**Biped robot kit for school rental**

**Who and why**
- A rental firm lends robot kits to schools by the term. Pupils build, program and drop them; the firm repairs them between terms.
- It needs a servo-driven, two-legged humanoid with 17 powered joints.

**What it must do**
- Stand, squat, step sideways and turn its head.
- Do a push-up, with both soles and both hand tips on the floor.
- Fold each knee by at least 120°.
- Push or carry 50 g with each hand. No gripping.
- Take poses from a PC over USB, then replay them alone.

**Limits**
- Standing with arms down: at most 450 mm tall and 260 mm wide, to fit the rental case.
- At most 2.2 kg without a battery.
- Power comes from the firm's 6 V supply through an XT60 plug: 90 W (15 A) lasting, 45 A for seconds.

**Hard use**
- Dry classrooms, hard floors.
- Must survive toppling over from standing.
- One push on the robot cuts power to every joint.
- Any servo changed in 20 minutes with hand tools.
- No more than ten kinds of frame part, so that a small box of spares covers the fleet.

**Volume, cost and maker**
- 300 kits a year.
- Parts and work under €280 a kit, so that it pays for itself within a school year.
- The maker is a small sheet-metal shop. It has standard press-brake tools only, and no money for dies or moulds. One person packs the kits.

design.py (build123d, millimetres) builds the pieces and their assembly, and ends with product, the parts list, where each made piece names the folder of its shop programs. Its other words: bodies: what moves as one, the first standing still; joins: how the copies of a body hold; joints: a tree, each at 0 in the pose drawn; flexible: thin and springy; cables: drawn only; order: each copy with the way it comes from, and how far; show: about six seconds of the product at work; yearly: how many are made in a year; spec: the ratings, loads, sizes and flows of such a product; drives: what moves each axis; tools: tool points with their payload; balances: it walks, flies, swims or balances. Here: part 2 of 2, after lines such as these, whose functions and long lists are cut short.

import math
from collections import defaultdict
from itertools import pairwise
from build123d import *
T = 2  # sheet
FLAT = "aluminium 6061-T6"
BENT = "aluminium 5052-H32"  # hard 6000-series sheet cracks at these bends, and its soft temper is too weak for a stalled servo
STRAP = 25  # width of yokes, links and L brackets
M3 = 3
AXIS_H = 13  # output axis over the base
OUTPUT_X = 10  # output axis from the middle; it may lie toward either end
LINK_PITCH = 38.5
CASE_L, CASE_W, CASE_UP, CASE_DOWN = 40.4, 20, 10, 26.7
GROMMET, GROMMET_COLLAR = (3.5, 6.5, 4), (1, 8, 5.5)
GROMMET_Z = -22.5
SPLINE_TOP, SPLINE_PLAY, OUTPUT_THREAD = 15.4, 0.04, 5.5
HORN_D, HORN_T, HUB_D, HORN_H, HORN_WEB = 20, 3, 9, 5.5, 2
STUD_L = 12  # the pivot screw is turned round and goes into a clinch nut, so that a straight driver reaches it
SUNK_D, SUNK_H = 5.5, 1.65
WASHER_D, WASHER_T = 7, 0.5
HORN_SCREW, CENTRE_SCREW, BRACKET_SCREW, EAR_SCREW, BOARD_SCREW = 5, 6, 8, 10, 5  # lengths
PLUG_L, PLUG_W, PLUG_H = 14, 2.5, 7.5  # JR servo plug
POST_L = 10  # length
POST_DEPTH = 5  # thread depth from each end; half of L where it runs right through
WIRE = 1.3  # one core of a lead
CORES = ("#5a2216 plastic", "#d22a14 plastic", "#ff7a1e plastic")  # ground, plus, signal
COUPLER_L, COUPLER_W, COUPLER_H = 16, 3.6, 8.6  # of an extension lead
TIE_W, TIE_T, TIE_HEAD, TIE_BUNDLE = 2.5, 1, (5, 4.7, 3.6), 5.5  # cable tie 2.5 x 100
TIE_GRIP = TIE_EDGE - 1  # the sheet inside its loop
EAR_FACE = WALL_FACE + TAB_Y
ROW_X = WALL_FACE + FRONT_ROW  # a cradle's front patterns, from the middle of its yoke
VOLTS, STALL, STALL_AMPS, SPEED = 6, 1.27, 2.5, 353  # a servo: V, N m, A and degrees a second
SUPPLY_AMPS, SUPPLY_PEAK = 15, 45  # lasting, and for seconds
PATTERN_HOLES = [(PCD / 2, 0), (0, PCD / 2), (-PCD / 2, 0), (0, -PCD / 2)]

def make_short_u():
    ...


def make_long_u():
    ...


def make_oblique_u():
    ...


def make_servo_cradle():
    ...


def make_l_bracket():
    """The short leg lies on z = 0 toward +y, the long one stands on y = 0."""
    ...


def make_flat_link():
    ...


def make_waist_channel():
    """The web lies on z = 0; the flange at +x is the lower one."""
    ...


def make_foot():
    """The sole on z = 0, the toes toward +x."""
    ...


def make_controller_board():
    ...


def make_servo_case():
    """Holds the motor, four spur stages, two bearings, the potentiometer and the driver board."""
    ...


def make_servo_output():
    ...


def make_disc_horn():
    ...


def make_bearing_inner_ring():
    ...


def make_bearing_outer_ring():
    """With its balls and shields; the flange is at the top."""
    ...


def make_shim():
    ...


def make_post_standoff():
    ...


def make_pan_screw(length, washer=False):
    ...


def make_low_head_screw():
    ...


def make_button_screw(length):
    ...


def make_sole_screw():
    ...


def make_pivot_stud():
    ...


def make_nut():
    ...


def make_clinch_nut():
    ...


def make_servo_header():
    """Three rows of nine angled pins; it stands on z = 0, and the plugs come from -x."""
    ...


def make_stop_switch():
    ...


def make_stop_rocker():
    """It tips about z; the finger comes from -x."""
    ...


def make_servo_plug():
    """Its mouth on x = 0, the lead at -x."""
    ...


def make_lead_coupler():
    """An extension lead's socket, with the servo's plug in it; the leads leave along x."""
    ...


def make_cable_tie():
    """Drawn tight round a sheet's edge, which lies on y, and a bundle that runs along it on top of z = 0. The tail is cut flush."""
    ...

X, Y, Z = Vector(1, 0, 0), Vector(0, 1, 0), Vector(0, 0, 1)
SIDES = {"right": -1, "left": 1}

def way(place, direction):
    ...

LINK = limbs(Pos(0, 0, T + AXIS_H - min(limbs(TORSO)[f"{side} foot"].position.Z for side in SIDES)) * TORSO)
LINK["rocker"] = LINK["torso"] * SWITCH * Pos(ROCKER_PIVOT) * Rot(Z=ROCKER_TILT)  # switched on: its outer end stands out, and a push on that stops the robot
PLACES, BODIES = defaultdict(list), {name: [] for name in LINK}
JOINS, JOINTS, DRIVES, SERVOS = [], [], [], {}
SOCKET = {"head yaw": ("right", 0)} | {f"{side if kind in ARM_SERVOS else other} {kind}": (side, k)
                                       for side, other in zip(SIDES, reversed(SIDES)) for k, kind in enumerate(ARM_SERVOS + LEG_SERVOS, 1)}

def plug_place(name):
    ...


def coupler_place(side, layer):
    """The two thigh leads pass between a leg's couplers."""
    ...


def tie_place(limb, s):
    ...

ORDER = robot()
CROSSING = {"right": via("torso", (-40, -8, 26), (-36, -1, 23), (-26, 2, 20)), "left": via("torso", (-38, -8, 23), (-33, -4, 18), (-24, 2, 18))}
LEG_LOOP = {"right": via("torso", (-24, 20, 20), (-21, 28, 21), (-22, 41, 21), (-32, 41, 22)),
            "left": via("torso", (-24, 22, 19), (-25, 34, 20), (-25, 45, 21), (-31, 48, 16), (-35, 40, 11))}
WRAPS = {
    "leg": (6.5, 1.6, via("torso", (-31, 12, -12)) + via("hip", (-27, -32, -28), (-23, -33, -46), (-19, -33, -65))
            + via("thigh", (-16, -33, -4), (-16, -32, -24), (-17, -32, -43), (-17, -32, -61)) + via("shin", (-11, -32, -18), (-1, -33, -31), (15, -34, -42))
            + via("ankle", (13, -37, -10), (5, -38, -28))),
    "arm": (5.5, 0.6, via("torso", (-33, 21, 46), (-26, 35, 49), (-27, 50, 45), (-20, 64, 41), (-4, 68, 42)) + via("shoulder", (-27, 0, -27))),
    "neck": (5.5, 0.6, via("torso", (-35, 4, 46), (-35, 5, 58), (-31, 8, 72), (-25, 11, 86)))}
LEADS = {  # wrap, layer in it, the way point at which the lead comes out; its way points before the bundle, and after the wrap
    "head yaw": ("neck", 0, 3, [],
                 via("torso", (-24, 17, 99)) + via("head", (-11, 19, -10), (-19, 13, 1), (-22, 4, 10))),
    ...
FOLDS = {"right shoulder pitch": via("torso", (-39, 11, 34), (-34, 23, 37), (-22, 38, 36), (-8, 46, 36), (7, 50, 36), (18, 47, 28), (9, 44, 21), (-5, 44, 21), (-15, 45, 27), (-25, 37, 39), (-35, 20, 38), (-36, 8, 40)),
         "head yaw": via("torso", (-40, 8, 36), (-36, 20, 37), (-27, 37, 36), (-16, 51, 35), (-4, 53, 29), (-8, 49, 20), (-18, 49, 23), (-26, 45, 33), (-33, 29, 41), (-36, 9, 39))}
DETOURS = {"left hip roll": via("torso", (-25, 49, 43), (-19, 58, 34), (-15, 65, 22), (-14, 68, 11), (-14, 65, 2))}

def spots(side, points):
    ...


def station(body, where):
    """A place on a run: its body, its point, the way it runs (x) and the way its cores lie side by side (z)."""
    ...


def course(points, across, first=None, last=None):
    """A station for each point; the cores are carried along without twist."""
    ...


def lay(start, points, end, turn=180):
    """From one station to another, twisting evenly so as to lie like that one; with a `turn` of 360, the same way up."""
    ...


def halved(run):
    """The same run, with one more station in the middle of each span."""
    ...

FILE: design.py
def bundle(side, wrap):
    """Its stations up to the couplers, on to the wrap, and in the wrap. The neck has one wrap, which leans to the right."""
    torso, wrapped = LINK["torso"], spots("right" if wrap == "neck" else side, WRAPS[wrap][2])
    if wrap != "leg":
        return [], [], halved(course(wrapped, way(torso, X)))
    s, crossing = SIDES[side], spots(side, CROSSING[side])
    tie = station("torso", tie_place(wrap, s) * Pos(TIE_GRIP / 2, 0, TIE_BUNDLE / 2) * Rot(Z=s * 90))
    entry, leave = (station("torso", coupler_place(side, 0) * Pos(k * COUPLER_L / 2, 0, 0)) for k in (-1, 1))
    ahead = lay(course(crossing, way(torso, Z))[0], crossing[1:], tie)[:-1] + lay(tie, spots(side, LEG_LOOP[side]), entry, 360)
    beyond = course([leave[:2], *wrapped], ahead[-1][3], leave[2])
    return ahead, beyond[:1], halved(beyond[1:])


def cable(d, finish, through):
    return {"d": d, "finish": finish, "through": [[body, [round(v, 2) for v in at], [round(v, 3) for v in ahead]] for body, at, ahead in through]}


def lead_runs(name):
    """The stations of a servo's lead; an ankle's are those of its extension, and those of its own lead."""
    servo, side = SERVOS[name], "left" if name.startswith("left") else "right"
    kind, back = name.removeprefix(f"{side} "), Rot(Z=180)
    wrap, layer, leaves, before, after = LEADS[kind]
    ahead, beyond, wrapped = bundle(side, wrap)
    extended = kind.startswith("ankle")
    run = []
    for k, (body, at, along, across) in enumerate(ahead + beyond + wrapped[:2 * leaves + 1]):
        aside = math.copysign(WIRE + COUPLER_W / 2, layer) if extended and k in (len(ahead) - 1, len(ahead)) else layer * WIRE
        run.append((body, at + along.cross(across) * SIDES[side] * aside, along, across))
    plug = station("torso", plug_place(name) * Pos(-PLUG_L, 0, 0) * back)
    edge = Rot(X=0 if kind == "elbow" else 90)  # the elbow's lead stands on edge, and so bends flat with its joint
    grommet = station(servo.body, servo.axis * Pos(CASE_L / 2 - OUTPUT_X + GROMMET[0], 0, EAR_FACE + GROMMET_Z) * back * edge)
    first = lay(plug, spots(side, FOLDS.get(name, before)), run[0], 360)
    run = first[:-1] + run[:-1] + lay(run[-1], spots(side, DETOURS.get(name, after)), grommet)
    split = len(first) - 1 + len(ahead)
    return [run[:split], run[split:]] if extended else [run]


def wiring():
    cables = [cable(WIRE, finish, [(body, at + across * WIRE * k, ahead) for body, at, ahead, across in run])
              for name in SOCKET for run in lead_runs(name) for k, finish in enumerate(CORES, -1)]
    for side, wrap in [("right", "neck"), *[(side, wrap) for side in SIDES for wrap in ("arm", "leg")]]:
        d, gap, _ = WRAPS[wrap]
        cables += [cable(d, "black plastic", [(a[0], a[1] + a[2] * gap / 2, a[2]), (b[0], b[1] - b[2] * gap / 2, b[2])]) for a, b in pairwise(bundle(side, wrap)[2])]
    return cables


STEP = {"hip roll": 15, "hip pitch": -22, "knee": 60, "ankle pitch": -35, "ankle roll": -15}
WIDE = {"hip roll": 30, "hip pitch": -5, "knee": 4.2, "ankle pitch": -1, "ankle roll": -8.5}
WAVE = {"shoulder pitch": -45, "shoulder roll": 100, "elbow": 40}


def greeting(side):
    moves = [(STEP, 0, 0.35), (WIDE, 0, 0.35), (WAVE, 50, 0.6), ({"elbow": -30}, 50, 0.4), (dict.fromkeys(WAVE, 0), 0, 0.6), (STEP, 0, 0.35), (dict.fromkeys(STEP, 0), 0, 0.35)]
    return [({f"{side} {kind}": angle for kind, angle in pose.items()} | {"head yaw": SIDES[side] * look}, seconds) for pose, look, seconds in moves]


SHOW = greeting("right") + greeting("left")

if __name__ == "__main__":
    def copies(piece, shape):
        return [where * shape for where in PLACES[piece]]

    assembly = Compound(children=[
        *copies("Waist channel", make_waist_channel()),  # Waist channel
        *copies("Servo cradle", make_servo_cradle()),  # Servo cradle
        *copies("Short U", make_short_u()),  # Short U
        *copies("Long U", make_long_u()),  # Long U
        *copies("Oblique U", make_oblique_u()),  # Oblique U
        *copies("L bracket", make_l_bracket()),  # L bracket
        *copies("Flat link", make_flat_link()),  # Flat link
        *copies("Foot", make_foot()),  # Foot
        *copies("Disc horn", make_disc_horn()),  # Disc horn
        *copies("Controller board", make_controller_board()),  # Controller board
        *copies("Servo case", make_servo_case()),  # Servo case
        *copies("Servo output", make_servo_output()),  # Servo output
        *copies("Bearing inner ring", make_bearing_inner_ring()),  # Bearing inner ring
        *copies("Bearing outer ring", make_bearing_outer_ring()),  # Bearing outer ring
        *copies("Shim", make_shim()),  # Shim
        *copies("Pivot stud", make_pivot_stud()),  # Pivot stud
        *copies("Clinch nut", make_clinch_nut()),  # Clinch nut
        *copies("Horn screw", make_pan_screw(HORN_SCREW)),  # Horn screw
        *copies("Centre screw", make_pan_screw(CENTRE_SCREW)),  # Centre screw
        *copies("Bracket screw", make_pan_screw(BRACKET_SCREW)),  # Bracket screw
        *copies("Ear screw", make_pan_screw(EAR_SCREW, washer=True)),  # Ear screw
        *copies("Board screw", make_pan_screw(BOARD_SCREW)),  # Board screw
        *copies("Low head screw", make_low_head_screw()),  # Low head screw
        *copies("Sole screw", make_sole_screw()),  # Sole screw
        *copies("Neck screw", make_button_screw(HORN_SCREW)),  # Neck screw
        *copies("Chest screw", make_button_screw(BRACKET_SCREW)),  # Chest screw
        *copies("Nut", make_nut()),  # Nut
        *copies("Standoff", make_post_standoff()),  # Standoff
        *copies("Servo header", make_servo_header()),  # Servo header
        *copies("Stop switch", make_stop_switch()),  # Stop switch
        *copies("Stop rocker", make_stop_rocker()),  # Stop rocker
        *copies("Servo plug", make_servo_plug()),  # Servo plug
        *copies("Lead coupler", make_lead_coupler()),  # Lead coupler
        *copies("Cable tie", make_cable_tie()),  # Cable tie
    ])


def bracket(folder, material=BENT):
    return {"folder": folder, "material": material, "finish": "black anodised"}


def plated(name, **more):
    return {"bought": name, "material": "steel", "finish": "nickel", **more}


def thread(start, end, male=True, at=(0, 0)):
    return {"male": male, "d": M3, "pitch": 0.5, "from": [*at, start], "to": [*at, end]}


SERVO = "hobby servo MG996R, standard size, metal gears, potentiometer feedback, 180 deg, 1.27 N m at 6 V, 2.5 A stall"
BEARING = "flanged ball bearing F693ZZ 3 x 8 x 4"
ROCKER = "rocker switch for circuit boards, right-angle, SPDT on-on, snap action, rocker 14 x 7.5, 3 A"
HAND_TIP = 2 * OUTPUT_X + LINK_PITCH + STRAP / 2

product = {
    "name": "17 DOF servo biped humanoid robot",
    "yearly": 300,
    "pieces": {
        "Waist channel": bracket("waist_channel"),
        "Servo cradle": bracket("servo_cradle"),
        "Short U": bracket("short_u"),
        "Long U": bracket("long_u"),
        "Oblique U": bracket("oblique_u"),
        "L bracket": bracket("l_bracket"),
        "Flat link": bracket("flat_link", FLAT),
        "Foot": bracket("foot", FLAT),
        "Controller board": {"folder": "controller_board", "material": "FR4", "finish": "black plastic"},
        "Servo case": {"bought": SERVO, "material": "PA6-GF30", "finish": "black plastic", "grams": 54},
        "Servo output": {"bought": SERVO, "material": "brass", "finish": "brass", "grams": 2, "threads": [thread(SPLINE_TOP, SPLINE_TOP - OUTPUT_THREAD, False)]},
        "Disc horn": {"bought": "servo disc horn 25T, aluminium, 20 across, four M3 on a 14 circle", "material": "aluminium 6061-T6", "finish": "aluminium", "grams": 2.5,
                      "threads": [thread(0, -HORN_T, False, at) for at in PATTERN_HOLES]},
        "Bearing inner ring": {"bought": BEARING, "material": "bearing steel 100Cr6", "finish": "steel", "grams": 0.3},
        "Bearing outer ring": {"bought": BEARING, "material": "bearing steel 100Cr6", "finish": "steel", "grams": 0.6},
        "Shim": {"bought": "shim ring 3 x 6 x 0.5, steel, DIN 988", "material": "steel", "finish": "steel", "grams": 0.08},
        # A pivot's nut is bonded to its stud with high-strength thread locker, and cures before use.
        # The studs and all screws in the horns go in with medium thread locker, kept off the servo's plastic
        "Pivot stud": plated(f"ISO4026 M3x{STUD_L}"),
        "Clinch nut": plated("CLINCH M3"),
        "Horn screw": plated(f"ISO7045 M3x{HORN_SCREW}"),
        "Centre screw": plated(f"ISO7045 M3x{CENTRE_SCREW}"),
        "Bracket screw": plated(f"ISO7045 M3x{BRACKET_SCREW}"),
        "Board screw": plated(f"ISO7045 M3x{BOARD_SCREW}"),
        "Neck screw": plated(f"ISO7380 M3x{HORN_SCREW}"),
        "Chest screw": plated(f"ISO7380 M3x{BRACKET_SCREW}"),
        "Ear screw": plated(f"pan head screw M3x{EAR_SCREW}, cross recess, with captive washer, ISO 10644", grams=0.9, threads=[thread(0, WASHER_T - EAR_SCREW)]),
        "Low head screw": plated(f"ultra-low head screw M3x{BRACKET_SCREW}, cross recess, head 5 x 0.8", grams=0.5, threads=[thread(0, -BRACKET_SCREW)]),
        "Sole screw": plated(f"countersunk screw M3x{BRACKET_SCREW}, cross recess, ISO 7046", grams=0.5, threads=[thread(-SUNK_H, -BRACKET_SCREW)]),
        "Nut": plated("ISO4032 M3"),
        "Standoff": {"bought": "hexagon standoff M3 x 10, female-female, 5.5 across flats, brass", "material": "brass", "finish": "nickel", "grams": 1.8,
                     "threads": [thread(end, POST_DEPTH, False) for end in (0, POST_L)]},
        "Servo header": {"bought": "pin header 3x9, 2.54 mm pitch, right-angle, 3 A a pin", "material": "brass", "finish": "black plastic", "grams": 2},
        "Stop switch": {"bought": ROCKER, "material": "PA6", "finish": "black plastic", "grams": 2},
        "Stop rocker": {"bought": ROCKER, "material": "PA6", "finish": "black plastic", "grams": 0.4},
        "Servo plug": {"bought": "JR servo plug, 3 poles, 2.54 mm, 3 A, with its lead", "material": "PA6", "finish": "black plastic", "grams": 0.6},
        "Lead coupler": {"bought": "JR servo extension lead 150 mm, 3 poles, 3 A, latching, plug in its socket", "material": "PA6", "finish": "black plastic", "grams": 1},
        "Cable tie": {"bought": "cable tie 2.5 x 100, nylon, 80 N", "material": "PA66", "finish": "black plastic", "grams": 0.3, "flexible": True},
    },
    "bodies": BODIES,
    "joins": JOINS,
    "joints": JOINTS,
    # Standing on one leg takes about 0.9 N m at its hip roll servo: it bears that for a step, but not for good
    "drives": DRIVES,
    "tools": [{"on": next(c for c in BODIES[f"{side} forearm"] if c.startswith("Flat link")), "payload_kg": 0.05,
               "at": list((LINK[f"{side} forearm"] * Pos(ROW_X, s * (AXIS_H + T / 2), -HAND_TIP)).position)} for side, s in SIDES.items()],
    "balances": True,
    # Servo rail: 6 V from the outside supply, 15 A lasting and 45 A for seconds; all 17 servos take 14.2 A at their rated torque and 42.5 A stalled.
    #   It goes through the XT60 inlet, the 30 A fuse and two FETs, and through a 2 A resettable fuse for each channel to its plus pin.
    #   The rocker at the back of the waist is the stop: it cuts every drive and leaves the logic running. The servos have no brakes.
    # Logic rail: 3.3 V, up to 0.25 A from the regulator, fed ahead of the stop through a reservoir of its own, or from USB (5 V, 0.5 A).
    # Each servo holds its motor's H-bridge and its potentiometer. It takes ground (brown), 6 V (red; 2.5 A stalled, on 3 A cores and pins) and a 50 Hz pulse (orange):
    #   neck wrap: head (channel 1; 10 is spare), right and left shoulder pitch (2, 11);
    #   arm wraps, right and left: shoulder roll (3, 12), elbow (4, 13), hip roll (5, 14);
    #   leg wraps, right and left: knee (16, 7), hip pitch (17, 8), and through their extensions ankle pitch (15, 6) and ankle roll (18, 9).
    "cables": wiring(),
    "order": ORDER,
    "show": [{"move": move, "seconds": seconds} for move, seconds in SHOW],
    "spec": {"grams": 1800, "size": [None, 230, None], "volts": VOLTS, "watts": VOLTS * SUPPLY_AMPS},
}
